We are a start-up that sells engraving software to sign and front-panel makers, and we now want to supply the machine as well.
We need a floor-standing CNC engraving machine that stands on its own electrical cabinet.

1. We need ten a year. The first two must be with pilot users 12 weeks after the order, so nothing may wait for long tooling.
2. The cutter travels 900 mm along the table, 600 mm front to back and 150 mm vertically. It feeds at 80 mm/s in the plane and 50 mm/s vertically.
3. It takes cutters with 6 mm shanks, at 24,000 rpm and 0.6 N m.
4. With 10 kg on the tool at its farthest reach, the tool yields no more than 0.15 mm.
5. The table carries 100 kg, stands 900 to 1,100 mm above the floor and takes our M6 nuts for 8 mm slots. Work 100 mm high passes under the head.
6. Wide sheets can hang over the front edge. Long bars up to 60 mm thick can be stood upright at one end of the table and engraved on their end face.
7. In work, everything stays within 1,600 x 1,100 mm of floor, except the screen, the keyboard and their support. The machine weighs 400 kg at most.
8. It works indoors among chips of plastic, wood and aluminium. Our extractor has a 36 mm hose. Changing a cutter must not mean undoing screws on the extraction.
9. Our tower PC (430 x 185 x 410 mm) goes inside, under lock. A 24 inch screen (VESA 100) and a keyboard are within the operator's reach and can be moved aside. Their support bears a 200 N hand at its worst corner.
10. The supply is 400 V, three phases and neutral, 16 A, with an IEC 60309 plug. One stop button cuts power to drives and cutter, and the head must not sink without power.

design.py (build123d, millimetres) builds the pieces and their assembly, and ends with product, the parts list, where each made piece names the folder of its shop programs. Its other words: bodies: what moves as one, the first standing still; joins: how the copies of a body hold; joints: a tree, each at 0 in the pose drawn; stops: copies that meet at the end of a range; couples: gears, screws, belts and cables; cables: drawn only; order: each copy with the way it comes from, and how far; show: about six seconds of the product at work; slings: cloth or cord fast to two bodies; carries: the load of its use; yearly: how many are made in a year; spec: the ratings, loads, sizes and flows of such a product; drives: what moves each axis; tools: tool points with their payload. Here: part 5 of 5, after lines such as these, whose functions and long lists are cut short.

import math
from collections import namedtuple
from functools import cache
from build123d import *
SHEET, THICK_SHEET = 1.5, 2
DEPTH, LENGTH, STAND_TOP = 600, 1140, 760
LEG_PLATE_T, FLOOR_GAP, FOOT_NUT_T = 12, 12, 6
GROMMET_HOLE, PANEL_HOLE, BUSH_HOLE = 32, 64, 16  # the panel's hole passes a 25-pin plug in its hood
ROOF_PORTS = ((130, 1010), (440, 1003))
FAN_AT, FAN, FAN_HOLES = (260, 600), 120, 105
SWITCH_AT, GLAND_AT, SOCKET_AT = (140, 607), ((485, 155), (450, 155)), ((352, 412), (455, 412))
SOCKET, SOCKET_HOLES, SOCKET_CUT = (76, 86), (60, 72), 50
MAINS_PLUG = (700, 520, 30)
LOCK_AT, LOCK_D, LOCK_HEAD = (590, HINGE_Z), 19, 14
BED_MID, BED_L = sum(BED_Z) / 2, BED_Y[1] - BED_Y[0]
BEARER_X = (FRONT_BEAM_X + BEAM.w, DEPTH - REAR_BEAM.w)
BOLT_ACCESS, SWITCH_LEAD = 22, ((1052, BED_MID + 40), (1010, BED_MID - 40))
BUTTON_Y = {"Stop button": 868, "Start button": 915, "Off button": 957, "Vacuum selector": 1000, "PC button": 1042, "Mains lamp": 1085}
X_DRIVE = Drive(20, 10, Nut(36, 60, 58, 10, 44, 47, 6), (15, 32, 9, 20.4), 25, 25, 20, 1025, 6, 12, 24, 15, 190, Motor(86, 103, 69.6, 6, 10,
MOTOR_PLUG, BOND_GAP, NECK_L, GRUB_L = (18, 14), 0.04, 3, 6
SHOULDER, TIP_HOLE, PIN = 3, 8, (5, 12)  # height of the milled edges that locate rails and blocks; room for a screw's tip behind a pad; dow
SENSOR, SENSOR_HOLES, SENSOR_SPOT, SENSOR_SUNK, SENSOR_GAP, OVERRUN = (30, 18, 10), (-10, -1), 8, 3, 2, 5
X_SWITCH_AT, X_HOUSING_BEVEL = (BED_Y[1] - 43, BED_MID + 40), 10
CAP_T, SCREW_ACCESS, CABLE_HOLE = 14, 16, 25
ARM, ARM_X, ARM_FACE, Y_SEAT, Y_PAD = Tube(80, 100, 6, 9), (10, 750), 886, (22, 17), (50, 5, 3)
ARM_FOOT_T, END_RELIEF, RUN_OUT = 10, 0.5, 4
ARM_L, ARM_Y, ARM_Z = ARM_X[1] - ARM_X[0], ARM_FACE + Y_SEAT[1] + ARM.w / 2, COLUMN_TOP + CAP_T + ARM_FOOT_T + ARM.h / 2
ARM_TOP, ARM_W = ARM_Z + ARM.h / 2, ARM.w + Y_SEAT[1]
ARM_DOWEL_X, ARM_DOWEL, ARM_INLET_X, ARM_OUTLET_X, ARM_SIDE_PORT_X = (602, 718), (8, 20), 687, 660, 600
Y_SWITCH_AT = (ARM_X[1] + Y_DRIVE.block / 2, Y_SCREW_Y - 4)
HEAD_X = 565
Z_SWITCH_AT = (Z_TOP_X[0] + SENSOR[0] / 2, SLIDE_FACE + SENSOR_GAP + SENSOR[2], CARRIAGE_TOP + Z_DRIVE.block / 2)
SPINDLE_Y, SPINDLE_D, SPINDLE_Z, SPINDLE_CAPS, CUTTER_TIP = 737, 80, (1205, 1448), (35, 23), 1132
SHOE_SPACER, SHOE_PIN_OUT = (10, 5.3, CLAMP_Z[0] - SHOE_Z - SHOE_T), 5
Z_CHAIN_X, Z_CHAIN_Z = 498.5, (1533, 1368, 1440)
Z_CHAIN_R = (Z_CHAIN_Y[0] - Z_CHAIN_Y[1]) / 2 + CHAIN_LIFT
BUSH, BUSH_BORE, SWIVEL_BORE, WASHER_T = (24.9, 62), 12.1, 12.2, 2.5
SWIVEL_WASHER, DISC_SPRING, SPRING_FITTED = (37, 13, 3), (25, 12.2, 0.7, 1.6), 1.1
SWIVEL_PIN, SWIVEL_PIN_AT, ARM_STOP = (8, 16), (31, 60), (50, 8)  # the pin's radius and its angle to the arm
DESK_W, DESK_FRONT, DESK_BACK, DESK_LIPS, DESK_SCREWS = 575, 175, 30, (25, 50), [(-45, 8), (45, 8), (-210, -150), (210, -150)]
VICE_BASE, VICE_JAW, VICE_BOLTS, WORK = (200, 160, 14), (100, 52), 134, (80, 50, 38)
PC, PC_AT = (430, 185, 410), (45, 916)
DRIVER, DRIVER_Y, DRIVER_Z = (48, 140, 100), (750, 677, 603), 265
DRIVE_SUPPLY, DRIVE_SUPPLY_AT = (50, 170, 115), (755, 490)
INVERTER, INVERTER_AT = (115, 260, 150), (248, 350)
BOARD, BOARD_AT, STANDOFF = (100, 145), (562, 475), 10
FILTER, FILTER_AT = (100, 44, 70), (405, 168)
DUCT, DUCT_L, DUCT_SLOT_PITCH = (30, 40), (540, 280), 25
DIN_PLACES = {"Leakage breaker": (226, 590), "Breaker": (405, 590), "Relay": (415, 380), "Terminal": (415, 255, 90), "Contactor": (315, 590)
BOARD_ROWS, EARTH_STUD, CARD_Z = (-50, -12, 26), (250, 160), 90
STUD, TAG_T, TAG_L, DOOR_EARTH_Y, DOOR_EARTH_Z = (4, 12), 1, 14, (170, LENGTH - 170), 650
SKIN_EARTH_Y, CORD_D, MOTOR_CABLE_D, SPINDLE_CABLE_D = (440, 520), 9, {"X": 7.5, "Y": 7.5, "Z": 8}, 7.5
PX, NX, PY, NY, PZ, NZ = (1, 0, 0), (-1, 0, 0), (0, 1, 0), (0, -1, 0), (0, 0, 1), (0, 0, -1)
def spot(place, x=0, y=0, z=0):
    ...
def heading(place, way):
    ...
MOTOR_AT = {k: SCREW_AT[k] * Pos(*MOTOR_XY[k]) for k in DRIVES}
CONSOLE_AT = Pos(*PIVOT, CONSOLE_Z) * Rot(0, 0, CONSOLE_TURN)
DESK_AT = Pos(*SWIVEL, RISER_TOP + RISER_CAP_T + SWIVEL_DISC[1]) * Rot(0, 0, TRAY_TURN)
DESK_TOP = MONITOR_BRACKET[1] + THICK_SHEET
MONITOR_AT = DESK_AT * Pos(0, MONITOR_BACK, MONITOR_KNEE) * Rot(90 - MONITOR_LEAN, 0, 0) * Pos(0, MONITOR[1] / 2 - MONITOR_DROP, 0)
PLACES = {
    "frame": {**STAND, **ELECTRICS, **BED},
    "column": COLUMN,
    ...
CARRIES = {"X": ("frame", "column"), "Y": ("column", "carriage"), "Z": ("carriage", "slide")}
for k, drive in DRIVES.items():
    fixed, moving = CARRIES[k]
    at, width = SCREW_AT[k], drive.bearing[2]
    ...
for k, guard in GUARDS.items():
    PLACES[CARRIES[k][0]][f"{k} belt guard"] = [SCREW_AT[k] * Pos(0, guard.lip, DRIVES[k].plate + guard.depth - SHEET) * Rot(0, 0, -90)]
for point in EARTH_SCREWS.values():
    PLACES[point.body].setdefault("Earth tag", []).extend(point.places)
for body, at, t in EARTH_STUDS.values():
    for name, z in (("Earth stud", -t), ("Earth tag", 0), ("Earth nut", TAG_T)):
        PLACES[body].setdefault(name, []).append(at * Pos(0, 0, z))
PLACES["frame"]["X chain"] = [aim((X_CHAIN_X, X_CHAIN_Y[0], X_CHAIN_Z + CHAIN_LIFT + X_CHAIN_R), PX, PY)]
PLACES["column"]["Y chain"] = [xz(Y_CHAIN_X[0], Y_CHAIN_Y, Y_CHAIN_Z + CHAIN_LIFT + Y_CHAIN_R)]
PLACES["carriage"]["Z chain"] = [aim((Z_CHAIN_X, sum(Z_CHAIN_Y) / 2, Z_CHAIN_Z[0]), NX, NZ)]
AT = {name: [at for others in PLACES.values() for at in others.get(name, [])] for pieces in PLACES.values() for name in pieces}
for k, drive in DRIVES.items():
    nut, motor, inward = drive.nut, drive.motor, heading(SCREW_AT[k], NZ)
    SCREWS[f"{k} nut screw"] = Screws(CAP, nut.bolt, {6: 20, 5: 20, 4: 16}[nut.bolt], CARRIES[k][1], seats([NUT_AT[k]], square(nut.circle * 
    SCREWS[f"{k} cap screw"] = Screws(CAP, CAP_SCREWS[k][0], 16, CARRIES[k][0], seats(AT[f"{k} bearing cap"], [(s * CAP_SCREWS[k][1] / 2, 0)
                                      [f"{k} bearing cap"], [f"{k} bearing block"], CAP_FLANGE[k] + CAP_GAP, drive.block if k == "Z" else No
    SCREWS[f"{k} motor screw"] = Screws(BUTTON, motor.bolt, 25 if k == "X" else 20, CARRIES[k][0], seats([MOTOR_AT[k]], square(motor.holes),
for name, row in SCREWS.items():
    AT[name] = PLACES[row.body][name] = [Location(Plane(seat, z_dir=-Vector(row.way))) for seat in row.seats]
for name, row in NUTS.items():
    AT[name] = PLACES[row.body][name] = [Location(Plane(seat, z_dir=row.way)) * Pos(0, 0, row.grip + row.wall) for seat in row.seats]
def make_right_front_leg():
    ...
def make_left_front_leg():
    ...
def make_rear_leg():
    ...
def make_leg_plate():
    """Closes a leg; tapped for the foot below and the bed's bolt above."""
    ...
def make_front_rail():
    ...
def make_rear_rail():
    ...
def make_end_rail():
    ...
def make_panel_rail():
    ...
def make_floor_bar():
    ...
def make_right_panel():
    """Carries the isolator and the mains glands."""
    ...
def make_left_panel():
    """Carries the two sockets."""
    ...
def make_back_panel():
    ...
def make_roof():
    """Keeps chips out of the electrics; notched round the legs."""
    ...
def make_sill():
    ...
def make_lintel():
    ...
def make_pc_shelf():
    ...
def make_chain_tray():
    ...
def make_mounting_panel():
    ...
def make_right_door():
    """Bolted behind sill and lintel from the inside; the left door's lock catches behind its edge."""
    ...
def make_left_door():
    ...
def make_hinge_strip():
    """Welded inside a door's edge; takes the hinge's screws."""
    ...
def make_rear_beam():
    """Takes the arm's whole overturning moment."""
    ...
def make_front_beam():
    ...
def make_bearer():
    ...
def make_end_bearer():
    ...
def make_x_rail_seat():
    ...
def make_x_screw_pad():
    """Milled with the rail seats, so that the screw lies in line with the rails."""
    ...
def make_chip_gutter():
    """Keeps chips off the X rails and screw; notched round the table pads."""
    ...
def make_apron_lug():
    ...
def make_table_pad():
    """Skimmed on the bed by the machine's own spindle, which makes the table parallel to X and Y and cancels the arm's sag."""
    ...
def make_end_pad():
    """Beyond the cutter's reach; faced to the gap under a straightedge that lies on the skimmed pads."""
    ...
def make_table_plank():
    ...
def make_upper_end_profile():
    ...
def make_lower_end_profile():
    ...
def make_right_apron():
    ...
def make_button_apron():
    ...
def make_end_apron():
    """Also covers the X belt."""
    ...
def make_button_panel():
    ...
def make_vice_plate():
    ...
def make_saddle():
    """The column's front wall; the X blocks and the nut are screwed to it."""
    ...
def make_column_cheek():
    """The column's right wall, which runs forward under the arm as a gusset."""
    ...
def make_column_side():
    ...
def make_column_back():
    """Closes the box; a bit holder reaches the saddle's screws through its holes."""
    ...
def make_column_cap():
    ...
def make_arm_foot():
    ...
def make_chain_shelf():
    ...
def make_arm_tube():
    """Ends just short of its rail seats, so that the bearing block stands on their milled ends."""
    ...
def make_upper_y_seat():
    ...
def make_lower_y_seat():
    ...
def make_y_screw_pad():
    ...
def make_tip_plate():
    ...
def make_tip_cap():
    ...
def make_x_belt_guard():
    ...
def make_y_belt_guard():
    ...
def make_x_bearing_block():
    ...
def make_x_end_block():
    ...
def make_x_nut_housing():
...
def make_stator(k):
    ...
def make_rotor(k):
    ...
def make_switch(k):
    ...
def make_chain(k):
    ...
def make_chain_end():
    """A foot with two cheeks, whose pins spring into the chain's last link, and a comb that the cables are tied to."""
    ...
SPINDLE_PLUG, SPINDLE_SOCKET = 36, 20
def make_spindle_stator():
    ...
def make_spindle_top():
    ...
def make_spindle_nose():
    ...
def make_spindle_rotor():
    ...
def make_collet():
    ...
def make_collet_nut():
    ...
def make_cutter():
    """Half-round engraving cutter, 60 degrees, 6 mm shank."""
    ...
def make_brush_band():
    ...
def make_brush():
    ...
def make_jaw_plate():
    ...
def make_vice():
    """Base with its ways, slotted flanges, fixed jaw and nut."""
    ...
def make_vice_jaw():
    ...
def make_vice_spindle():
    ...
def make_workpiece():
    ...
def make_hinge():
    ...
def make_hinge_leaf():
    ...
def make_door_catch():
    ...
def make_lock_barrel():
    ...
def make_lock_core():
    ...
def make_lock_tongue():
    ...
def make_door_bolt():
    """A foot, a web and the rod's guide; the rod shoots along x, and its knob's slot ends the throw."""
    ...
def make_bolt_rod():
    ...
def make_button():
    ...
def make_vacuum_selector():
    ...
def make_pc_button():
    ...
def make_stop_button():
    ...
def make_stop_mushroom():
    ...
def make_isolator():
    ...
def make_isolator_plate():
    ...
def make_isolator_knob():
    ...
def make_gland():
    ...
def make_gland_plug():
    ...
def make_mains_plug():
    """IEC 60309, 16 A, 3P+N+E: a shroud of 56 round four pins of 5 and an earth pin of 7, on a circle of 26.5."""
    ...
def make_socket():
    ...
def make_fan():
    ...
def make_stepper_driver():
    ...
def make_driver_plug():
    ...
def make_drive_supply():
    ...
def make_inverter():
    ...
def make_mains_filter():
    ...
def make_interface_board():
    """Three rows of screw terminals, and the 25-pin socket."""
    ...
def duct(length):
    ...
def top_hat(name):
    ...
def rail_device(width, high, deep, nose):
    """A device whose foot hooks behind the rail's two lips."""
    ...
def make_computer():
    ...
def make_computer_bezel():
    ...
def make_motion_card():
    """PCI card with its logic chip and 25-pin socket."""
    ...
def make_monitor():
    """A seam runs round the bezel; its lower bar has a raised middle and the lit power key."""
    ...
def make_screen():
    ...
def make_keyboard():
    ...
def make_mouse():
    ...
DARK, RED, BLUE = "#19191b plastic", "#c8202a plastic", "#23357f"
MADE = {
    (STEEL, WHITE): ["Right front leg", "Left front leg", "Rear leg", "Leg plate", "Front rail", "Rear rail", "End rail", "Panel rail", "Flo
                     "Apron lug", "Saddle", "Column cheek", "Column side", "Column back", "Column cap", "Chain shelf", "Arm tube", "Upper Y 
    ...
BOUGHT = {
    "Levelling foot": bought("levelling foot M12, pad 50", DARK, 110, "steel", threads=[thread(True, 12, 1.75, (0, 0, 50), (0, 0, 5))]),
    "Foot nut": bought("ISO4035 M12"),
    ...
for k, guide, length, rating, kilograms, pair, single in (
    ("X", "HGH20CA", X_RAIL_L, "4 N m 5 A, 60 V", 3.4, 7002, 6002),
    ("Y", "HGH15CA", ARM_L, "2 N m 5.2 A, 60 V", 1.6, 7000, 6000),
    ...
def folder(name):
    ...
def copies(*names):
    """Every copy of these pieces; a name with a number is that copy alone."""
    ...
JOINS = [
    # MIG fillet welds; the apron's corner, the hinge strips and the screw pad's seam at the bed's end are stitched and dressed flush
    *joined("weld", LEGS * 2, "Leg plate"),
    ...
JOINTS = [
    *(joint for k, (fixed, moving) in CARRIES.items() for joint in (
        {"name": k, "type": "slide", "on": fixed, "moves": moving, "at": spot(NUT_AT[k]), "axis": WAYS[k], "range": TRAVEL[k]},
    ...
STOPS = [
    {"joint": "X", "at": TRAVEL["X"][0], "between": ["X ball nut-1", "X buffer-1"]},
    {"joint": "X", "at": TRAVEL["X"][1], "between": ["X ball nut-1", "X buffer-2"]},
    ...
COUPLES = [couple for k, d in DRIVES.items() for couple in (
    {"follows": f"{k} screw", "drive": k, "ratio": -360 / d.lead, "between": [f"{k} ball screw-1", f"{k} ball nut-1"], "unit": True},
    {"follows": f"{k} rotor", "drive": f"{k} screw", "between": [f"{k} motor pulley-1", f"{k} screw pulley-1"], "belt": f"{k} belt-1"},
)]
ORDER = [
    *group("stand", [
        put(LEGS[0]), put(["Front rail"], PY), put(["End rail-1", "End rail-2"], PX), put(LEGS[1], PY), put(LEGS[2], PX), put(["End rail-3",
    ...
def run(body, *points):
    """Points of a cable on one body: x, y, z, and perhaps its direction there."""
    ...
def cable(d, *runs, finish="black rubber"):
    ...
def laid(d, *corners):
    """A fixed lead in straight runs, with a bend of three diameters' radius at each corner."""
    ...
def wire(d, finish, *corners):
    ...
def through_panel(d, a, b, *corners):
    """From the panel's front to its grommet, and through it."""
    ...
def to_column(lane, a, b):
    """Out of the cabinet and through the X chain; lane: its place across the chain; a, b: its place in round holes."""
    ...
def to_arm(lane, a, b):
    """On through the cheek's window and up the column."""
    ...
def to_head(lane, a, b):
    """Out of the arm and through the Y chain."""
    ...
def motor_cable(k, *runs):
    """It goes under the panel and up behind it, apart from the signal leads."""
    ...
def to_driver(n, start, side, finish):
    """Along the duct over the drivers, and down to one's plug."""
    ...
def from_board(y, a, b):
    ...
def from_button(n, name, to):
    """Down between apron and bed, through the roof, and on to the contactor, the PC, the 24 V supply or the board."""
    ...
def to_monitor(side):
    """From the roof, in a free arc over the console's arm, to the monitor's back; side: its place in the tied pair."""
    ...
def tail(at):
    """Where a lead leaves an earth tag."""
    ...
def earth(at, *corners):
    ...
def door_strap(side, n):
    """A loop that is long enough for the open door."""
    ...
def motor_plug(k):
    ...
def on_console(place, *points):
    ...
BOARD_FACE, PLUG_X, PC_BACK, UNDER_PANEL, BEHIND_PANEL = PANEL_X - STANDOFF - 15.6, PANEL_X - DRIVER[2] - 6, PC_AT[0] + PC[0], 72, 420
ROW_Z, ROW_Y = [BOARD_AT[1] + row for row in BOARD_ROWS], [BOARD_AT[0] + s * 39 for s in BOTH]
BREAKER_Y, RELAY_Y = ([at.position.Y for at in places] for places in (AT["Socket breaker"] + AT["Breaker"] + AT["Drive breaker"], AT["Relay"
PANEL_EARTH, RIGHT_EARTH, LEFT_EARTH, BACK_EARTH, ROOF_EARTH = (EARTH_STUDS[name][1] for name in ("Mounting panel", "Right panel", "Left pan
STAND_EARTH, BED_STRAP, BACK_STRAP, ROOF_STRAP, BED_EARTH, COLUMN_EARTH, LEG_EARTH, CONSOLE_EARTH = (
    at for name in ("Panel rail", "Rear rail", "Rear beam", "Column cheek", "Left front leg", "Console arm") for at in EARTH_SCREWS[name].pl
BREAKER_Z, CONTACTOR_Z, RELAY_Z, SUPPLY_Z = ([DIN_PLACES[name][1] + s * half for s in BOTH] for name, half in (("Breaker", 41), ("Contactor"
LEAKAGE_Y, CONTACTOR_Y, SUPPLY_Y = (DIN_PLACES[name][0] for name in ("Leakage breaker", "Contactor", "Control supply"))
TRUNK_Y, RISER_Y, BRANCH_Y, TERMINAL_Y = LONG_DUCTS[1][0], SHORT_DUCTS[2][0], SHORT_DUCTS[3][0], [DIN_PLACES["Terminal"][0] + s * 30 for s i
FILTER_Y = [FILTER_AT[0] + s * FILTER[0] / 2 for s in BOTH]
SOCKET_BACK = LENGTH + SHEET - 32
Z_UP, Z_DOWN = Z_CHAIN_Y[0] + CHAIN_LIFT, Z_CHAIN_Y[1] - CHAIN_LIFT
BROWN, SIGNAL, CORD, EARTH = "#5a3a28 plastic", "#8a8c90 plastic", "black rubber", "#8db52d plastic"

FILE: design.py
# Rails: 400 V, three phases and neutral, 16 A, from a 5 x 1.5 mm2 cord by isolator, filter and 30 mA leakage breaker. No phase's breakers add up to more than 16 A
#        L1, C16: contactor, inverter (14 A at the spindle's 1.5 kW). L2, two C6: contactor, drive supply (3 A); PC and 24 V supply (2 A). L3, C10: relay 2, sockets (extractor 5.2 A).
#        60 V 10 A from the drive supply to the three drivers; 24 V 4 A to interface board, switches, buttons, lamp, coils, brake, fan and monitor; 5 V from the PC to card and board.
# X motor (5 A), Y motor (5.2 A): drivers 1 and 2 (8.3 A), screened 4 x 0.75 mm2. Z motor (3.5 A) and brake: driver 3, screened 7 x 0.5 mm2. Open loop: no encoders.
# Z brake (24 V 0.2 A): fed through an auxiliary contact of the contactor and then relay 1, which the Z driver's ready output pulls in. Stop, Off, a mains
#        failure or a driver's fault each apply it, whatever the PC does. It holds 1 N m against the slide's 0.06 N m.
# Spindle (5 A): inverter (7 A), screened 4 x 0.75 mm2 through all three chains; its speed command comes from the interface board.
# Cables in the chains are TPE chain cable, rated for flexing at 5 diameters; the tightest bend is 6.2. They are tied to the combs at both ends; those ties aren't drawn
# Home switches X, Y, Z: inputs of the interface board, 3 x 0.25 mm2. Step and direction: motion card, 25-pin cable, interface board, drivers.
# Stop button: its break contact lies in the contactor's coil circuit, and the contactor feeds drive supply, inverter and brake; the second contact tells the board.
# Start and off buttons latch and drop the contactor; the selector, through the board, works relay 2, which switches the sockets. The fan runs on 24 V.
# Earth: the cord's core runs by isolator and filter to the earth terminals, and from there, one core to a clamp or tag, to panel, stand and column;
#        straps go on to end panels, back, roof, doors, bed and console arm; each motor's cable has an earth core. Behind the aprons there is at most the X motor's 60 V, and on the console only 24 V.
CABLES = [
    # Mains
    cable(CORD_D, run("frame", (*MAINS_PLUG, NY), (770, 250, 5), (770, -20, 5), (660, -150, 5), (560, -170, 25), (492, -85, 135)),
          laid(CORD_D, (GLAND_AT[0][0], -28, GLAND_AT[0][1]), (GLAND_AT[0][0], 115, GLAND_AT[0][1]), (GLAND_AT[0][0], 115, SWITCH_AT[1]), (SWITCH_AT[0] + 12, 115, SWITCH_AT[1]), (SWITCH_AT[0] + 12, 60, SWITCH_AT[1])), finish="white plastic"),
    wire(7, BROWN, (SWITCH_AT[0] - 12, 60, SWITCH_AT[1]), (SWITCH_AT[0] - 12, 105, SWITCH_AT[1]), (SWITCH_AT[0] - 12, 105, FILTER_AT[1] + 8), (335, 105, FILTER_AT[1] + 8), (335, FILTER_Y[0], FILTER_AT[1] + 8)),
    wire(6, BROWN, (322, FILTER_Y[1], 160), (322, TRUNK_Y, 160), (322, TRUNK_Y, 660), (322, LEAKAGE_Y, 660), (322, LEAKAGE_Y, BREAKER_Z[1])),
    *(wire(3, BROWN, *((306 + 4 * n, y, BREAKER_Z[0] - drop) for y, drop in ((pole, 0), (pole, 22), (BREAKER_Y[n], 22), (BREAKER_Y[n], 0)))) for n, pole in enumerate((LEAKAGE_Y - 9, LEAKAGE_Y + 9, LEAKAGE_Y + 9, LEAKAGE_Y + 27))),
    *(wire(4, BROWN, (x, BREAKER_Y[n], BREAKER_Z[1]), (x, BREAKER_Y[n], 655), (x, y, 655), (x, y, CONTACTOR_Z[1])) for n, x, y in ((3, 304, CONTACTOR_Y - 15), (2, 312, CONTACTOR_Y))),
    wire(6, BROWN, (298, CONTACTOR_Y - 15, CONTACTOR_Z[0]), (298, CONTACTOR_Y - 15, INVERTER_AT[1] + INVERTER[1] / 2)),
    wire(5, BROWN, (329, CONTACTOR_Y, CONTACTOR_Z[0]), (329, CONTACTOR_Y, 510), (329, TRUNK_Y, 510), (329, TRUNK_Y, 712), (329, DRIVE_SUPPLY_AT[0] + 8, 712), (329, DRIVE_SUPPLY_AT[0] + 8, DRIVE_SUPPLY_AT[1] + DRIVE_SUPPLY[1] / 2)),
    wire(4, BROWN, (335, BREAKER_Y[1], BREAKER_Z[1]), (335, BREAKER_Y[1], 695), (335, RISER_Y, 695), (335, RISER_Y, 405), (335, SUPPLY_Y, 405), (335, SUPPLY_Y, SUPPLY_Z[0])),
    wire(4, BROWN, (341, BREAKER_Y[0], BREAKER_Z[1]), (341, BREAKER_Y[0], 660), (341, TRUNK_Y + 6, 660), (341, TRUNK_Y + 6, 285), (341, TERMINAL_Y[1], 285)),
    wire(4, BROWN, (330, RELAY_Y[1], RELAY_Z[0]), (330, RELAY_Y[1], DIN_PLACES["Terminal"][1] + 35)),
    # Earth
    wire(3, EARTH, (335, FILTER_Y[1], 185), (335, TRUNK_Y, 185), (335, TRUNK_Y, 235), (335, TERMINAL_Y[1], 235)),
    earth(PANEL_EARTH, (327, 300, EARTH_STUD[1]), (327, BRANCH_Y + 5, EARTH_STUD[1]), (327, BRANCH_Y + 5, 235), (327, TERMINAL_Y[0], 235)),
    earth(STAND_EARTH, (322, 140, 160), (322, 140, 186), (322, BRANCH_Y - 5, 186), (322, BRANCH_Y - 5, 258), (322, TERMINAL_Y[0], 258)),
    cable(3, through_panel(3, 14, 17, (335, TERMINAL_Y[1], 258), (335, TRUNK_Y - 6, 258), (335, TRUNK_Y - 6, 630), (325, TRUNK_Y - 6, 660)), run("frame", (500, 690, 686)), to_column(17, 10, 6),
          run("column", (*spot(COLUMN_EARTH, TAG_L + 26, 0, 7), PZ), (*tail(COLUMN_EARTH), PZ)), finish=EARTH),
    earth(RIGHT_EARTH, (200, 30, SWITCH_AT[1]), (SWITCH_AT[0] + 23, 30, SWITCH_AT[1])),
    earth(LEFT_EARTH, (290, 1120, SOCKET_AT[0][1]), (SOCKET_AT[0][0] - SOCKET_CUT / 2 + 2, 1120, SOCKET_AT[0][1])),
    earth(BACK_EARTH, spot(BACK_STRAP, 45, 0, 2.1), tail(BACK_STRAP)),
    earth(ROOF_EARTH, spot(ROOF_STRAP, 45, 0, 45), spot(ROOF_STRAP, 45, 0, 2.1), tail(ROOF_STRAP)),
    door_strap("Right", 0), door_strap("Left", 1),
    earth(BED_STRAP, (350, 1040, 695), (440, 1040, 695), (440, 1011, 725), (440, 1011, 802), spot(BED_EARTH, 29, 0, 2.1), tail(BED_EARTH)),
    # The console arm's strap hangs in a loop that is still slack with the arm at either stop.
    cable(3, run("frame", (*tail(LEG_EARTH), NZ), (-22, 1114, 615, NX)), run("console arm", spot(CONSOLE_AT, 32, -8, -52), (*tail(CONSOLE_EARTH), heading(CONSOLE_EARTH, NX)))),
    # 60 V, 24 V and signals on the panel
    *(to_driver(n, (321 + 8 * n, 742.5, DRIVE_SUPPLY_AT[1] - DRIVE_SUPPLY[1] / 2), -1, RED) for n in range(3)),
    *(to_driver(n, (327 + 4.5 * n, 592.5 - DUCT_SLOT_PITCH * n, ROW_Z[0] - 5.5), 1, SIGNAL) for n in range(3)),
    wire(4, RED, (327, SUPPLY_Y - 12, SUPPLY_Z[1]), (327, SUPPLY_Y - 12, 580), (327, RISER_Y, 580), (327, RISER_Y, ROW_Z[0] + 4), (327, ROW_Y[1], ROW_Z[0] + 4)),
    wire(4, SIGNAL, (331.5, ROW_Y[0], 460), (331.5, INVERTER_AT[0] + INVERTER[0] / 2, 460)),
    wire(4, RED, (BOARD_FACE, 528, ROW_Z[1]), (298, 528, ROW_Z[1]), (298, 440, ROW_Z[1]), (316, RELAY_Y[1], ROW_Z[1]), (316, RELAY_Y[1], RELAY_Z[1])),
    # Z brake: 24 V to the contactor, from its auxiliary contact to relay 1, on to the motor's cable; the driver's ready output to the relay's coil
    wire(4, RED, (341, SUPPLY_Y - 6, SUPPLY_Z[1]), (341, SUPPLY_Y - 6, 607.5), (341, TRUNK_Y - 4, 607.5), (341, TRUNK_Y - 4, 533), (341, CONTACTOR_Y + 10, 533), (341, CONTACTOR_Y + 10, CONTACTOR_Z[0])),
    wire(4, RED, (335, CONTACTOR_Y + 18, CONTACTOR_Z[0]), (335, CONTACTOR_Y + 18, 497), (335, RELAY_Y[0], 497), (335, RELAY_Y[0], RELAY_Z[1])),
    wire(4, RED, (305, RELAY_Y[0], RELAY_Z[0]), (305, RELAY_Y[0], 310), (305, 548, 310), (305, 548, 170), (PLUG_X, 548, 170), (PLUG_X, DRIVER_Y[2] + 9, 170), (PLUG_X, DRIVER_Y[2] + 9, DRIVER_Z - 55)),
    wire(4, SIGNAL, (305, RELAY_Y[0] + 8, RELAY_Z[0]), (305, RELAY_Y[0] + 8, 317), (305, 556, 317), (305, 556, 290), (PLUG_X, 556, 290), (PLUG_X, DRIVER_Y[2] + 6, 290)),
    # PC, console, sockets, fan
    cable(8, through_panel(8, -10, -12, (BOARD_FACE + 1.6, BOARD_AT[0], BOARD_AT[1] + 62), (270, BOARD_AT[0], BOARD_AT[1] + 62)), run("frame", (500, 780, 560), (545, 880, 290), (PC_BACK + 6, PC_AT[1], 230, NX)), finish=SIGNAL),
    wire(7, CORD, (314, BREAKER_Y[1], BREAKER_Z[1]), (314, BREAKER_Y[1], 706), (314, 835, 706), (520, 835, 706), (520, 835, 490), (520, PC_AT[1], 490), (PC_BACK, PC_AT[1], 490)),
    wire(7, CORD, (305, RELAY_Y[1], RELAY_Z[1]), (305, RELAY_Y[1], 445), (305, 458, 445), (305, 458, 712), (305, 1060, 712), (305, 1060, SOCKET_AT[0][1]), (SOCKET_AT[0][0], 1060, SOCKET_AT[0][1]), (SOCKET_AT[0][0], SOCKET_BACK, SOCKET_AT[0][1])),
    wire(7, CORD, *((x, y, SOCKET_AT[0][1] - 10) for x, y in ((SOCKET_AT[0][0] + 12, SOCKET_BACK), (SOCKET_AT[0][0] + 12, 1065), (SOCKET_AT[1][0], 1065), (SOCKET_AT[1][0], SOCKET_BACK)))),
    cable(4, through_panel(4, -8, 4, (312, SUPPLY_Y - 14, SUPPLY_Z[1])), run("frame", (480, 500, 660), (560, 340, 650), (DEPTH - 14, FAN_AT[0] + FAN / 2, FAN_AT[1] + 45, NY)), finish=RED),
    cable(7, run("frame", (PC_BACK, PC_AT[1] + 40, 420, PX), (525, 965, 480, PZ), (440, 980, 620, NX), (180, 1000, 670)), to_monitor(-2)),
    cable(4, laid(4, (270, SUPPLY_Y + 14, SUPPLY_Z[1]), (270, SUPPLY_Y + 14, 630), (270, 990, 630), (190, 990, 630)), to_monitor(3.5)),
    cable(4, run("desk", *on_console(DESK_AT, (120, -20, 15), (120, 10, 30), (120, 25, 66), (120, 65, 85), (120, 80, 170)), spot(MONITOR_AT, 120, -30, 0))),
    *(cable(4, from_button(n, name, to), finish=RED if name == "Stop button" else SIGNAL)
      for n, (name, to) in enumerate(zip(["Stop button", *BUTTON_Y], ("board", "contactor", "contactor", "contactor", "board", "PC", "supply")))),
    # X axis
    motor_cable("X", run("frame", (436, 850, 640), (ROOF_PORTS[1][0] - 4, ROOF_PORTS[1][1] - 3, 745, PZ), (436, 1012, 785), (*spot(MOTOR_AT["X"], 0, 0, -X_DRIVE.motor.length - MOTOR_PLUG[1] / 2)[:2], BED_MID - MOTOR_PLUG[0] / 2, PZ))),
    cable(4, from_board(596, 6, -8), run("frame", (460, 860, 650), (ROOF_PORTS[1][0] + 7, ROOF_PORTS[1][1], 750, PZ), (460, 1008, 812), (BEARER_X[1] + 3, *SWITCH_LEAD[1], PX), (560, 1030, 890),
                                          (DEPTH - 8, SWITCH_LEAD[0][0] - 3, X_SWITCH_AT[1], PX), (DEPTH + 7, SWITCH_LEAD[0][0] + 12, X_SWITCH_AT[1], PY), (DEPTH + 6, X_SWITCH_AT[0] - SENSOR[0] / 2, X_SWITCH_AT[1], PY)), finish=SIGNAL),
    # Y axis
    motor_cable("Y", run("frame", (470, 675, 650)), to_arm(10, 3, 7), run("column", (650, ARM_Y + 2, ARM_Z, NX), (ARM_SIDE_PORT_X, ARM_Y + ARM.w / 2 - 2, ARM_Z, PY), (630, spot(MOTOR_AT["Y"])[1], ARM_Z, PX), motor_plug("Y"))),
    cable(4, from_board(588, 7, 2), to_arm(3.5, 8, -1), run("column", (ARM_OUTLET_X + 8, ARM_Y, ARM_TOP - 3, PZ), (700, 935, ARM_TOP + 22, PX), (752, 918, ARM_TOP + 8), (Y_SWITCH_AT[0], Y_SWITCH_AT[1] + SENSOR[0] / 2, ARM_TOP + 5, NY)), finish=SIGNAL),
    # Z axis and spindle
    motor_cable("Z", run("frame", (470, 640, 650)), to_arm(-3, -5.5, 4), to_head(0, -5.5, 4), run("carriage", (566, 932, 1338, NZ), (585, 912, 1308), motor_plug("Z"))),
    cable(4, from_board(580, 0, 8), to_arm(-9.5, 4, -7), to_head(12, 2, 7), run("carriage", (600, 948, 1372), (646, 932, 1390), (656, 880, 1430), (655, 825, 1449), *((x, Z_SWITCH_AT[1] - 5, Z_SWITCH_AT[2], NX) for x in (635, Z_SWITCH_AT[0] + SENSOR[0] / 2))), finish=SIGNAL),
    cable(SPINDLE_CABLE_D, laid(SPINDLE_CABLE_D, (260, 275, INVERTER_AT[1] - INVERTER[1] / 2), (260, 275, UNDER_PANEL), (BEHIND_PANEL, 275, UNDER_PANEL), (BEHIND_PANEL, 275, 400)), run("frame", (500, 600, 660)), to_arm(-16, -4, -5), to_head(-12, -2, -6),
          run("carriage", (565, 918, 1336, NZ), (532, 892, 1300), (Z_CHAIN_X, Z_UP, 1332, PZ), (Z_CHAIN_X, Z_UP, Z_CHAIN_Z[0], PZ), (Z_CHAIN_X, Z_UP - Z_CHAIN_R, Z_CHAIN_Z[0] + Z_CHAIN_R, NY)),
          run("slide", (Z_CHAIN_X, Z_DOWN, Z_CHAIN_Z[0], NZ), (Z_CHAIN_X, Z_DOWN, 1412, NZ), (497, Z_DOWN - 27, 1386, NY), (503, Z_DOWN - 53, 1420, PZ), (507, 730, 1505, PZ), (536, 734, 1536, PX), (HEAD_X, SPINDLE_Y, SPINDLE_Z[1] + SPINDLE_PLUG + 2, NZ), (HEAD_X, SPINDLE_Y, SPINDLE_Z[1] + SPINDLE_SOCKET, NZ)), finish=SIGNAL),
]
TO_WORK = AT["Workpiece"][0].position.Z + WORK[2] + 0.1 - CUTTER_TIP


if __name__ == "__main__":
    assembly = Compound(children=[
        AT["Right front leg"][0] * make_right_front_leg(),  # Right front leg-1
        AT["Left front leg"][0] * make_left_front_leg(),  # Left front leg-1
        *[at * make_rear_leg() for at in AT["Rear leg"]],  # Rear leg
        *[at * make_leg_plate() for at in AT["Leg plate"]],  # Leg plate
        *[at * make_front_rail() for at in AT["Front rail"]],  # Front rail
        *[at * make_rear_rail() for at in AT["Rear rail"]],  # Rear rail
        *[at * make_end_rail() for at in AT["End rail"]],  # End rail
        *[at * make_panel_rail() for at in AT["Panel rail"]],  # Panel rail
        AT["Floor bar"][0] * make_floor_bar(),  # Floor bar-1
        AT["Pivot plate"][0] * make_pivot_plate(),  # Pivot plate-1
        *[at * make_pivot_lug() for at in AT["Pivot lug"]],  # Pivot lug
        AT["Arm stop"][0] * make_arm_stop(),  # Arm stop-1
        *[at * make_levelling_foot() for at in AT["Levelling foot"]],  # Levelling foot
        *[at * nut(18, 12, FOOT_NUT_T) for at in AT["Foot nut"]],  # Foot nut
        AT["Right panel"][0] * make_right_panel(),  # Right panel-1
        AT["Left panel"][0] * make_left_panel(),  # Left panel-1
        AT["Back panel"][0] * make_back_panel(),  # Back panel-1
        AT["Roof"][0] * make_roof(),  # Roof-1
        AT["Sill"][0] * make_sill(),  # Sill-1
        AT["Lintel"][0] * make_lintel(),  # Lintel-1
        AT["PC shelf"][0] * make_pc_shelf(),  # PC shelf-1
        AT["Chain tray"][0] * make_chain_tray(),  # Chain tray-1
        *[at * grommet(GROMMET_HOLE, SHEET) for at in AT["Grommet"]],  # Grommet
        AT["Panel grommet"][0] * grommet(PANEL_HOLE, THICK_SHEET),  # Panel grommet-1
        *[at * make_hinge() for at in AT["Hinge"]],  # Hinge
        *[at * make_door_catch() for at in AT["Door catch"]],  # Door catch
        AT["Isolator"][0] * make_isolator(),  # Isolator-1
        AT["Isolator plate"][0] * make_isolator_plate(),  # Isolator plate-1
        AT["Isolator knob"][0] * make_isolator_knob(),  # Isolator knob-1
        *[at * make_gland() for at in AT["Gland"]],  # Gland
        *[at * nut(22, 16, 5) for at in AT["Gland nut"]],  # Gland nut
        AT["Gland plug"][0] * make_gland_plug(),  # Gland plug-1
        *[at * make_earth_tag() for at in AT["Earth tag"]],  # Earth tag
        AT["Mains plug"][0] * make_mains_plug(),  # Mains plug-1
        *[at * make_socket() for at in AT["Socket"]],  # Socket
        AT["Fan"][0] * make_fan(),  # Fan-1
        AT["Pivot bolt"][0] * make_pivot_bolt(),  # Pivot bolt-1
        AT["Pivot nut"][0] * lock_nut(12),  # Pivot nut-1
        *[at * ring(24, 13, WASHER_T) for at in AT["Pivot washer"]],  # Pivot washer
        AT["Mounting panel"][0] * make_mounting_panel(),  # Mounting panel-1
        *[at * make_stepper_driver() for at in AT["Stepper driver"]],  # Stepper driver
        *[at * make_driver_plug() for at in AT["Driver plug"]],  # Driver plug
        AT["Drive supply"][0] * make_drive_supply(),  # Drive supply-1
        AT["Inverter"][0] * make_inverter(),  # Inverter-1
        AT["Mains filter"][0] * make_mains_filter(),  # Mains filter-1
        *[at * ring(6, 3.2, STANDOFF) for at in AT["Board standoff"]],  # Board standoff
        AT["Interface board"][0] * make_interface_board(),  # Interface board-1
        *[at * duct(DUCT_L[0]) for at in AT["Long duct"]],  # Long duct
        *[at * duct(DUCT_L[1]) for at in AT["Short duct"]],  # Short duct
        *[at * top_hat("Device rail") for at in AT["Device rail"]],  # Device rail
        *[at * top_hat("Short rail") for at in AT["Short rail"]],  # Short rail
        AT["Leakage breaker"][0] * rail_device(72, 82, 50, 45),  # Leakage breaker-1
        AT["Socket breaker"][0] * rail_device(17.8, 82, 50, 45),  # Socket breaker-1
        *[at * rail_device(17.8, 82, 50, 45) for at in AT["Breaker"]],  # Breaker
        AT["Drive breaker"][0] * rail_device(17.8, 82, 50, 45),  # Drive breaker-1
        AT["Contactor"][0] * rail_device(45, 77, 70, 45),  # Contactor-1
        AT["Control supply"][0] * rail_device(40, 125, 90, 45),  # Control supply-1
        *[at * rail_device(28, 78, 50, 30) for at in AT["Relay"]],  # Relay
        *[at * rail_device(9.8, 60, 30, 24) for at in AT["Terminal"]],  # Terminal
        *[at * rail_device(9.8, 60, 30, 24) for at in AT["Earth terminal"]],  # Earth terminal
        AT["Computer"][0] * make_computer(),  # Computer-1
        AT["Computer bezel"][0] * make_computer_bezel(),  # Computer bezel-1
        AT["Motion card"][0] * make_motion_card(),  # Motion card-1
        *[at * make_bed_pad() for at in AT["Bed pad"]],  # Bed pad
        AT["Rear beam"][0] * make_rear_beam(),  # Rear beam-1
        AT["Front beam"][0] * make_front_beam(),  # Front beam-1
        AT["End bearer"][0] * make_end_bearer(),  # End bearer-1
        *[at * make_bearer() for at in AT["Bearer"]],  # Bearer
        *[at * make_x_rail_seat() for at in AT["X rail seat"]],  # X rail seat
        *[at * make_apron_lug() for at in AT["Apron lug"]],  # Apron lug
        *[at * make_table_pad() for at in AT["Table pad"]],  # Table pad
        AT["End pad"][0] * make_end_pad(),  # End pad-1
        *[at * make_table_plank() for at in AT["Table plank"]],  # Table plank
        AT["Upper end profile"][0] * make_upper_end_profile(),  # Upper end profile-1
        AT["Lower end profile"][0] * make_lower_end_profile(),  # Lower end profile-1
        AT["Right apron"][0] * make_right_apron(),  # Right apron-1
        AT["Button apron"][0] * make_button_apron(),  # Button apron-1
        AT["End apron"][0] * make_end_apron(),  # End apron-1
        AT["Button panel"][0] * make_button_panel(),  # Button panel-1
        AT["Stop button"][0] * make_stop_button(),  # Stop button-1
        AT["Start button"][0] * make_button(),  # Start button-1
        AT["Off button"][0] * make_button(),  # Off button-1
        AT["Vacuum selector"][0] * make_vacuum_selector(),  # Vacuum selector-1
        AT["PC button"][0] * make_pc_button(),  # PC button-1
        AT["Mains lamp"][0] * make_button(),  # Mains lamp-1
        AT["Stop mushroom"][0] * make_stop_mushroom(),  # Stop mushroom-1
        *[at * nut(26, 22, 4) for at in AT["Button nut"]],  # Button nut
        *[at * make_slot_nut() for at in AT["Slot nut"]],  # Slot nut
        AT["Vice plate"][0] * make_vice_plate(),  # Vice plate-1
        AT["Vice"][0] * make_vice(),  # Vice-1
        AT["Vice jaw"][0] * make_vice_jaw(),  # Vice jaw-1
        AT["Vice spindle"][0] * make_vice_spindle(),  # Vice spindle-1
        *[at * make_jaw_plate() for at in AT["Jaw plate"]],  # Jaw plate
        AT["Workpiece"][0] * make_workpiece(),  # Workpiece-1
        *[at * make_x_rail() for at in AT["X rail"]],  # X rail
        AT["X switch"][0] * make_switch("X"),  # X switch-1
        *[at * make_x_screw_pad() for at in AT["X screw pad"]],  # X screw pad
        *[at * push_in_bush(BUSH_HOLE, 2, 8) for at in AT["Cable bush"]],  # Cable bush
        AT["Chip gutter"][0] * make_chip_gutter(),  # Chip gutter-1
        AT["X bearing block"][0] * make_x_bearing_block(),  # X bearing block-1
        AT["X bearing cap"][0] * make_x_bearing_cap(),  # X bearing cap-1
        AT["X end block"][0] * make_x_end_block(),  # X end block-1
        AT["X motor plate"][0] * make_x_motor_plate(),  # X motor plate-1
        AT["X stator"][0] * make_stator("X"),  # X stator-1
        *[at * make_outer_ring("X") for at in AT["X thrust outer ring"]],  # X thrust outer ring
        AT["X end outer ring"][0] * make_outer_ring("X"),  # X end outer ring-1
        *[at * make_buffer("X") for at in AT["X buffer"]],  # X buffer
        AT["X belt"][0] * make_belt("X"),  # X belt-1
        AT["Tray chain end"][0] * make_chain_end(),  # Tray chain end-1
        AT["X belt guard"][0] * make_x_belt_guard(),  # X belt guard-1
        *[at * stud(*STUD) for at in AT["Earth stud"]],  # Earth stud
        *[at * lock_nut(STUD[0]) for at in AT["Earth nut"]],  # Earth nut
        AT["X chain"][0] * make_chain("X"),  # X chain-1
        *[at * make_block("X") for at in AT["X block"]],  # X block
        AT["Saddle"][0] * make_saddle(),  # Saddle-1
        AT["Column cheek"][0] * make_column_cheek(),  # Column cheek-1
        AT["Column side"][0] * make_column_side(),  # Column side-1
        AT["Column back"][0] * make_column_back(),  # Column back-1
        AT["Column cap"][0] * make_column_cap(),  # Column cap-1
        AT["Chain shelf"][0] * make_chain_shelf(),  # Chain shelf-1
        AT["Window liner"][0] * make_window_liner(),  # Window liner-1
        *[at * dowel(*ARM_DOWEL) for at in AT["Arm dowel"]],  # Arm dowel

        AT["Arm tube"][0] * make_arm_tube(),  # Arm tube-1
        AT["Arm foot"][0] * make_arm_foot(),  # Arm foot-1
        *[at * make_access_plug() for at in AT["Access plug"]],  # Access plug
        AT["Upper Y seat"][0] * make_upper_y_seat(),  # Upper Y seat-1
        AT["Lower Y seat"][0] * make_lower_y_seat(),  # Lower Y seat-1
        AT["Tip plate"][0] * make_tip_plate(),  # Tip plate-1
        AT["Tip cap"][0] * make_tip_cap(),  # Tip cap-1
        *[at * make_y_rail() for at in AT["Y rail"]],  # Y rail
        AT["Y switch"][0] * make_switch("Y"),  # Y switch-1
        AT["Y screw pad"][0] * make_y_screw_pad(),  # Y screw pad-1
        *[at * make_switch_flag() for at in AT["Switch flag"]],  # Switch flag
        AT["Inlet bush"][0] * push_in_bush(CABLE_HOLE, 1, CAP_T + ARM_FOOT_T + ARM.wall + 2),  # Inlet bush-1
        AT["Outlet bush"][0] * push_in_bush(CABLE_HOLE, 1, ARM.wall + 2),  # Outlet bush-1
        AT["X ball nut"][0] * make_ball_nut("X"),  # X ball nut-1
        AT["X nut housing"][0] * make_x_nut_housing(),  # X nut housing-1
        AT["Column chain end"][0] * make_chain_end(),  # Column chain end-1
        AT["Y bearing block"][0] * make_y_bearing_block(),  # Y bearing block-1
        AT["Y bearing cap"][0] * make_y_bearing_cap(),  # Y bearing cap-1
        AT["Y end block"][0] * make_y_end_block(),  # Y end block-1
        AT["Y motor plate"][0] * make_y_motor_plate(),  # Y motor plate-1
        AT["Y stator"][0] * make_stator("Y"),  # Y stator-1
        *[at * make_outer_ring("Y") for at in AT["Y thrust outer ring"]],  # Y thrust outer ring
        AT["Y end outer ring"][0] * make_outer_ring("Y"),  # Y end outer ring-1
        *[at * make_buffer("Y") for at in AT["Y buffer"]],  # Y buffer
        AT["Y belt"][0] * make_belt("Y"),  # Y belt-1
        AT["Arm chain end"][0] * make_chain_end(),  # Arm chain end-1
        AT["Y belt guard"][0] * make_y_belt_guard(),  # Y belt guard-1
        AT["Y chain"][0] * make_chain("Y"),  # Y chain-1
        *[at * make_block("Y") for at in AT["Y block"]],  # Y block
        AT["Carriage"][0] * make_carriage(),  # Carriage-1
        *[at * dowel(*PIN) for at in AT["Carriage dowel"]],  # Carriage dowel
        *[at * make_z_rail() for at in AT["Z rail"]],  # Z rail
        AT["Z switch"][0] * make_switch("Z"),  # Z switch-1
        *[at * make_z_bumper() for at in AT["Z bumper"]],  # Z bumper
        AT["Chain bracket"][0] * make_chain_bracket(),  # Chain bracket-1
        AT["Y ball nut"][0] * make_ball_nut("Y"),  # Y ball nut-1
        AT["Y nut housing"][0] * make_y_nut_housing(),  # Y nut housing-1
        AT["Shelf chain end"][0] * make_chain_end(),  # Shelf chain end-1
        AT["Z bearing block"][0] * make_z_bearing_block(),  # Z bearing block-1
        AT["Z bearing cap"][0] * make_z_bearing_cap(),  # Z bearing cap-1
        AT["Z end block"][0] * make_z_end_block(),  # Z end block-1
        AT["Z motor plate"][0] * make_z_motor_plate(),  # Z motor plate-1
        AT["Z stator"][0] * make_stator("Z"),  # Z stator-1
        *[at * make_outer_ring("Z") for at in AT["Z thrust outer ring"]],  # Z thrust outer ring
        AT["Z end outer ring"][0] * make_outer_ring("Z"),  # Z end outer ring-1
        AT["Z buffer"][0] * make_buffer("Z"),  # Z buffer-1
        AT["Z belt"][0] * make_belt("Z"),  # Z belt-1
        AT["Carriage chain end"][0] * make_chain_end(),  # Carriage chain end-1
        AT["Z chain"][0] * make_chain("Z"),  # Z chain-1
        *[at * make_block("Z") for at in AT["Z block"]],  # Z block
        AT["Slide"][0] * make_slide(),  # Slide-1
        *[at * make_spindle_clamp() for at in AT["Spindle clamp"]],  # Spindle clamp
        *[at * make_clamp_cap() for at in AT["Clamp cap"]],  # Clamp cap
        *[at * dowel(*PIN) for at in AT["Clamp dowel"]],  # Clamp dowel
        AT["Spindle stator"][0] * make_spindle_stator(),  # Spindle stator-1
        AT["Spindle top"][0] * make_spindle_top(),  # Spindle top-1
        AT["Spindle nose"][0] * make_spindle_nose(),  # Spindle nose-1
        AT["Dust shoe"][0] * make_dust_shoe(),  # Dust shoe-1
        *[at * ring(*SHOE_SPACER) for at in AT["Shoe spacer"]],  # Shoe spacer
        *[at * dowel(*PIN) for at in AT["Shoe dowel"]],  # Shoe dowel
        *[at * make_magnet() for at in AT["Shoe magnet"]],  # Shoe magnet
        *[at * make_magnet() for at in AT["Floor magnet"]],  # Floor magnet
        AT["Shoe floor"][0] * make_shoe_floor(),  # Shoe floor-1
        AT["Brush band"][0] * make_brush_band(),  # Brush band-1
        AT["Brush"][0] * make_brush(),  # Brush-1
        AT["Chain plate"][0] * make_chain_plate(),  # Chain plate-1
        AT["Z ball nut"][0] * make_ball_nut("Z"),  # Z ball nut-1
        AT["Z nut housing"][0] * make_z_nut_housing(),  # Z nut housing-1
        AT["Slide chain end"][0] * make_chain_end(),  # Slide chain end-1
        AT["Spindle rotor"][0] * make_spindle_rotor(),  # Spindle rotor-1
        AT["Collet"][0] * make_collet(),  # Collet-1
        AT["Collet nut"][0] * make_collet_nut(),  # Collet nut-1
        AT["Cutter"][0] * make_cutter(),  # Cutter-1
        AT["Right door"][0] * make_right_door(),  # Right door-1
        AT["Right hinge leaf"][0] * make_hinge_leaf(),  # Right hinge leaf-1
        *[at * make_hinge_strip() for at in AT["Hinge strip"]],  # Hinge strip
        *[at * make_door_bolt() for at in AT["Door bolt"]],  # Door bolt
        *[at * stud(*STUD) for at in AT["Bolt stud"]],  # Bolt stud
        *[at * lock_nut(STUD[0]) for at in AT["Bolt nut"]],  # Bolt nut
        *[at * make_bolt_rod() for at in AT["Bolt rod"]],  # Bolt rod
        AT["Left door"][0] * make_left_door(),  # Left door-1
        AT["Left hinge leaf"][0] * make_hinge_leaf(),  # Left hinge leaf-1
        AT["Lock barrel"][0] * make_lock_barrel(),  # Lock barrel-1
        AT["Lock nut"][0] * nut(22, LOCK_D, 4),  # Lock nut-1
        AT["Lock core"][0] * make_lock_core(),  # Lock core-1
        AT["Lock tongue"][0] * make_lock_tongue(),  # Lock tongue-1
        AT["Console arm"][0] * make_console_arm(),  # Console arm-1
        AT["Console riser"][0] * make_console_riser(),  # Console riser-1
        AT["Console bush"][0] * make_console_bush(),  # Console bush-1
        AT["Riser cap"][0] * make_riser_cap(),  # Riser cap-1
        AT["Swivel stud"][0] * make_swivel_stud(),  # Swivel stud-1
        AT["Swivel pin"][0] * dowel(*SWIVEL_PIN),  # Swivel pin-1
        AT["Swivel disc"][0] * make_swivel_disc(),  # Swivel disc-1
        AT["Swivel washer"][0] * ring(*SWIVEL_WASHER),  # Swivel washer-1
        AT["Swivel spring"][0] * make_swivel_spring(),  # Swivel spring-1
        AT["Swivel nut"][0] * lock_nut(12),  # Swivel nut-1
        *[at * make_cable_tie() for at in AT["Cable tie"]],  # Cable tie
        AT["Monitor bracket"][0] * make_monitor_bracket(),  # Monitor bracket-1
        AT["Keyboard tray"][0] * make_keyboard_tray(),  # Keyboard tray-1
        AT["Monitor"][0] * make_monitor(),  # Monitor-1
        AT["Screen"][0] * make_screen(),  # Screen-1
        AT["Keyboard"][0] * make_keyboard(),  # Keyboard-1
        AT["Mouse"][0] * make_mouse(),  # Mouse-1
        AT["X ball screw"][0] * make_ball_screw("X"),  # X ball screw-1
        *[at * make_inner_ring("X") for at in AT["X thrust inner ring"]],  # X thrust inner ring
        AT["X end inner ring"][0] * make_inner_ring("X"),  # X end inner ring-1
        AT["X circlip"][0] * make_circlip("X"),  # X circlip-1
        AT["X lock nut"][0] * make_lock_nut("X"),  # X lock nut-1
        AT["X screw key"][0] * make_key("X"),  # X screw key-1
        AT["X screw pulley"][0] * make_pulley("X"),  # X screw pulley-1
        AT["X screw grub"][0] * make_grub(),  # X screw grub-1
        AT["X rotor"][0] * make_rotor("X"),  # X rotor-1
        AT["X motor key"][0] * make_key("X"),  # X motor key-1
        AT["X motor pulley"][0] * make_pulley("X"),  # X motor pulley-1
        AT["X motor grub"][0] * make_grub(),  # X motor grub-1
        AT["Y ball screw"][0] * make_ball_screw("Y"),  # Y ball screw-1
        *[at * make_inner_ring("Y") for at in AT["Y thrust inner ring"]],  # Y thrust inner ring
        AT["Y end inner ring"][0] * make_inner_ring("Y"),  # Y end inner ring-1
        AT["Y circlip"][0] * make_circlip("Y"),  # Y circlip-1
        AT["Y lock nut"][0] * make_lock_nut("Y"),  # Y lock nut-1
        AT["Y screw key"][0] * make_key("Y"),  # Y screw key-1
        AT["Y screw pulley"][0] * make_pulley("Y"),  # Y screw pulley-1
        AT["Y screw grub"][0] * make_grub(),  # Y screw grub-1
        AT["Y rotor"][0] * make_rotor("Y"),  # Y rotor-1
        AT["Y motor key"][0] * make_key("Y"),  # Y motor key-1
        AT["Y motor pulley"][0] * make_pulley("Y"),  # Y motor pulley-1
        AT["Y motor grub"][0] * make_grub(),  # Y motor grub-1
        AT["Z ball screw"][0] * make_ball_screw("Z"),  # Z ball screw-1
        *[at * make_inner_ring("Z") for at in AT["Z thrust inner ring"]],  # Z thrust inner ring
        AT["Z end inner ring"][0] * make_inner_ring("Z"),  # Z end inner ring-1
        AT["Z circlip"][0] * make_circlip("Z"),  # Z circlip-1
        AT["Z lock nut"][0] * make_lock_nut("Z"),  # Z lock nut-1
        AT["Z screw key"][0] * make_key("Z"),  # Z screw key-1
        AT["Z screw pulley"][0] * make_pulley("Z"),  # Z screw pulley-1
        AT["Z screw grub"][0] * make_grub(),  # Z screw grub-1
        AT["Z rotor"][0] * make_rotor("Z"),  # Z rotor-1
        AT["Z motor key"][0] * make_key("Z"),  # Z motor key-1
        AT["Z motor pulley"][0] * make_pulley("Z"),  # Z motor pulley-1
        AT["Z motor grub"][0] * make_grub(),  # Z motor grub-1
        *screws("Right panel screw"),  # Right panel screw
        *screws("Left panel screw"),  # Left panel screw
        *screws("Front screw"),  # Front screw
        *screws("Back screw"),  # Back screw
        *screws("Tray screw"),  # Tray screw
        *screws("Roof screw"),  # Roof screw
        *screws("Shelf screw"),  # Shelf screw
        *screws("Mounting panel screw"),  # Mounting panel screw
        *screws("Hinge screw"),  # Hinge screw
        *screws("Right door screw"),  # Right door screw
        *screws("Left door screw"),  # Left door screw
        *screws("Catch screw"),  # Catch screw
        *screws("Tongue screw"),  # Tongue screw
        *screws("Isolator screw"),  # Isolator screw
        *screws("Socket screw"),  # Socket screw
        *screws("Fan screw"),  # Fan screw
        *screws("Driver screw"),  # Driver screw
        *screws("Device screw"),  # Device screw
        *screws("Device rail screw"),  # Device rail screw
        *screws("Board screw"),  # Board screw
        *screws("Stand earth screw"),  # Stand earth screw
        *screws("Door earth screw"),  # Door earth screw
        *screws("Bed earth screw"),  # Bed earth screw
        *screws("Skin earth screw"),  # Skin earth screw
        *screws("Column earth screw"),  # Column earth screw
        *screws("Pivot earth screw"),  # Pivot earth screw
        *screws("Console earth screw"),  # Console earth screw
        *screws("Front bed bolt"),  # Front bed bolt
        *screws("Rear bed bolt"),  # Rear bed bolt
        *screws("Gutter screw"),  # Gutter screw
        *screws("Pad screw"),  # Pad screw
        *screws("Front pad screw"),  # Front pad screw
        *screws("Rear pad screw"),  # Rear pad screw
        *screws("Plank screw"),  # Plank screw
        *screws("End profile screw"),  # End profile screw
        *screws("Apron screw"),  # Apron screw
        *screws("Button panel screw"),  # Button panel screw
        *screws("Vice bolt"),  # Vice bolt
        *screws("Vice plate screw"),  # Vice plate screw
        *screws("X rail screw"),  # X rail screw
        *screws("X bearing bolt"),  # X bearing bolt
        *screws("X cap screw"),  # X cap screw
        *screws("X plate screw"),  # X plate screw
        *screws("X switch screw"),  # X switch screw
        *screws("X flag screw"),  # X flag screw
        *screws("X block screw"),  # X block screw
        *screws("X housing screw"),  # X housing screw
        *screws("Arm bolt"),  # Arm bolt
        *screws("Foot bolt"),  # Foot bolt
        *screws("Y rail screw"),  # Y rail screw
        *screws("Y end block screw"),  # Y end block screw
        *screws("Y cap screw"),  # Y cap screw
        *screws("Y plate screw"),  # Y plate screw
        *screws("Y switch screw"),  # Y switch screw
        *screws("Y flag screw"),  # Y flag screw
        *screws("Y block screw"),  # Y block screw
        *screws("Y housing screw"),  # Y housing screw
        *screws("Z rail screw"),  # Z rail screw
        *screws("Z end block screw"),  # Z end block screw
        *screws("Z cap screw"),  # Z cap screw
        *screws("Z plate screw"),  # Z plate screw
        *screws("Z switch screw"),  # Z switch screw
        *screws("Bracket screw"),  # Bracket screw
        *screws("Z block screw"),  # Z block screw
        *screws("Z housing screw"),  # Z housing screw
        *screws("Clamp back screw"),  # Clamp back screw
        *screws("Clamp screw"),  # Clamp screw
        *screws("Shoe screw"),  # Shoe screw
        *screws("Shoe pinch screw"),  # Shoe pinch screw
        *screws("Right brush screw"),  # Right brush screw
        *screws("Front brush screw"),  # Front brush screw
        *screws("Chain plate screw"),  # Chain plate screw
        *screws("Desk screw"),  # Desk screw
        *screws("Monitor screw"),  # Monitor screw
        *screws("X nut screw"),  # X nut screw
        *screws("X motor screw"),  # X motor screw
        *screws("Y nut screw"),  # Y nut screw
        *screws("Y motor screw"),  # Y motor screw
        *screws("Z nut screw"),  # Z nut screw
        *screws("Z motor screw"),  # Z motor screw
        *screws("X guard screw"),  # X guard screw
        *screws("Y guard screw"),  # Y guard screw
        *screws("Tray chain end screw"),  # Tray chain end screw
        *screws("Column chain end screw"),  # Column chain end screw
        *screws("Arm chain end screw"),  # Arm chain end screw
        *screws("Shelf chain end screw"),  # Shelf chain end screw
        *screws("Carriage chain end screw"),  # Carriage chain end screw
        *screws("Slide chain end screw"),  # Slide chain end screw
        *nuts("Catch nut"),  # Catch nut
        *nuts("Socket nut"),  # Socket nut
        *nuts("Driver nut"),  # Driver nut
        *nuts("Device nut"),  # Device nut
        *nuts("Device rail nut"),  # Device rail nut
        *nuts("Board nut"),  # Board nut
        *nuts("Button panel nut"),  # Button panel nut
        *nuts("X motor nut"),  # X motor nut
        *nuts("Y motor nut"),  # Y motor nut
        *nuts("Z motor nut"),  # Z motor nut
        *nuts("Tray chain end nut"),  # Tray chain end nut
        *nuts("Shelf chain end nut"),  # Shelf chain end nut
        *nuts("Slide chain end nut"),  # Slide chain end nut
    ])

product = {
    "name": "Cantilever CNC engraving machine",
    "yearly": 10,
    "pieces": {**{name: {"folder": folder(name), "material": material, "finish": finish} for (material, finish), names in MADE.items() for name in names}, **BOUGHT},
    "bodies": {body: [f"{name}-{AT[name].index(at) + 1}" for name, places in pieces.items() for at in places] for body, pieces in PLACES.items()},
    "joins": JOINS,
    "joints": JOINTS,
    "stops": STOPS,
    "couples": COUPLES,
    "slings": [[f"{k} chain-1", *bodies] for k, bodies in CARRIES.items()],
    # Thrust = torque x 2 pi x 0.85 / lead; rated at working speed, peak from the holding torque.
    "drives": [
        {"joint": "X", "by": ["X stator-1", "X rotor-1"], "rated": 1200, "peak": 2100, "speed": 80},
        {"joint": "Y", "by": ["Y stator-1", "Y rotor-1"], "rated": 900, "peak": 2100, "speed": 80},
        {"joint": "Z", "by": ["Z stator-1", "Z rotor-1"], "rated": 550, "peak": 950, "speed": 50, "brake": True},
        {"joint": "spindle", "by": ["Spindle stator-1", "Spindle rotor-1"], "rated": 0.6, "peak": 0.9, "speed": 144000},
    ],
    "tools": [{"on": "Cutter-1", "at": (HEAD_X, SPINDLE_Y, CUTTER_TIP), "payload_kg": 10}],
    "carries": [{"on": copies("Table plank"), "newtons": 1000}],
    "cables": CABLES,
    "order": ORDER,
    "show": [
        {"move": {"X": 700, "Y": -540}, "seconds": 1.4},
        {"move": {"Z": -115, "spindle": 720}, "seconds": 0.5},
        {"move": {"Z": 0, "spindle": 1440}, "seconds": 0.5},
        {"move": {"X": 42, "Y": -117, "spindle": 2160}, "seconds": 1.2},
        {"move": {"Z": TO_WORK, "spindle": 2880}, "seconds": 0.4},
        *({"move": {"X": x, "Y": y, "spindle": 3600 + 720 * n}, "seconds": 0.35, "steady": True} for n, (x, y) in enumerate(((42, -83), (8, -83), (8, -117), (42, -117)))),
        {"move": {"Z": 0, "spindle": 6480}, "seconds": 0.4},
        {"move": {"X": 0, "Y": 0}, "seconds": 0.5},
    ],
    "spec": {"grams": 305000, "volts": 400, "watts": 4300, "loads": [
        {"on": "Arm tube-1", "newtons": 98, "way": NZ, "at": (ARM_X[0], ARM_Y, ARM_Z)},
        {"on": "Keyboard tray-1", "newtons": 200, "way": NZ, "at": spot(DESK_AT, DESK_W / 2 - 40, 20 - DESK_FRONT, DESK_TOP)},
    ]},
}
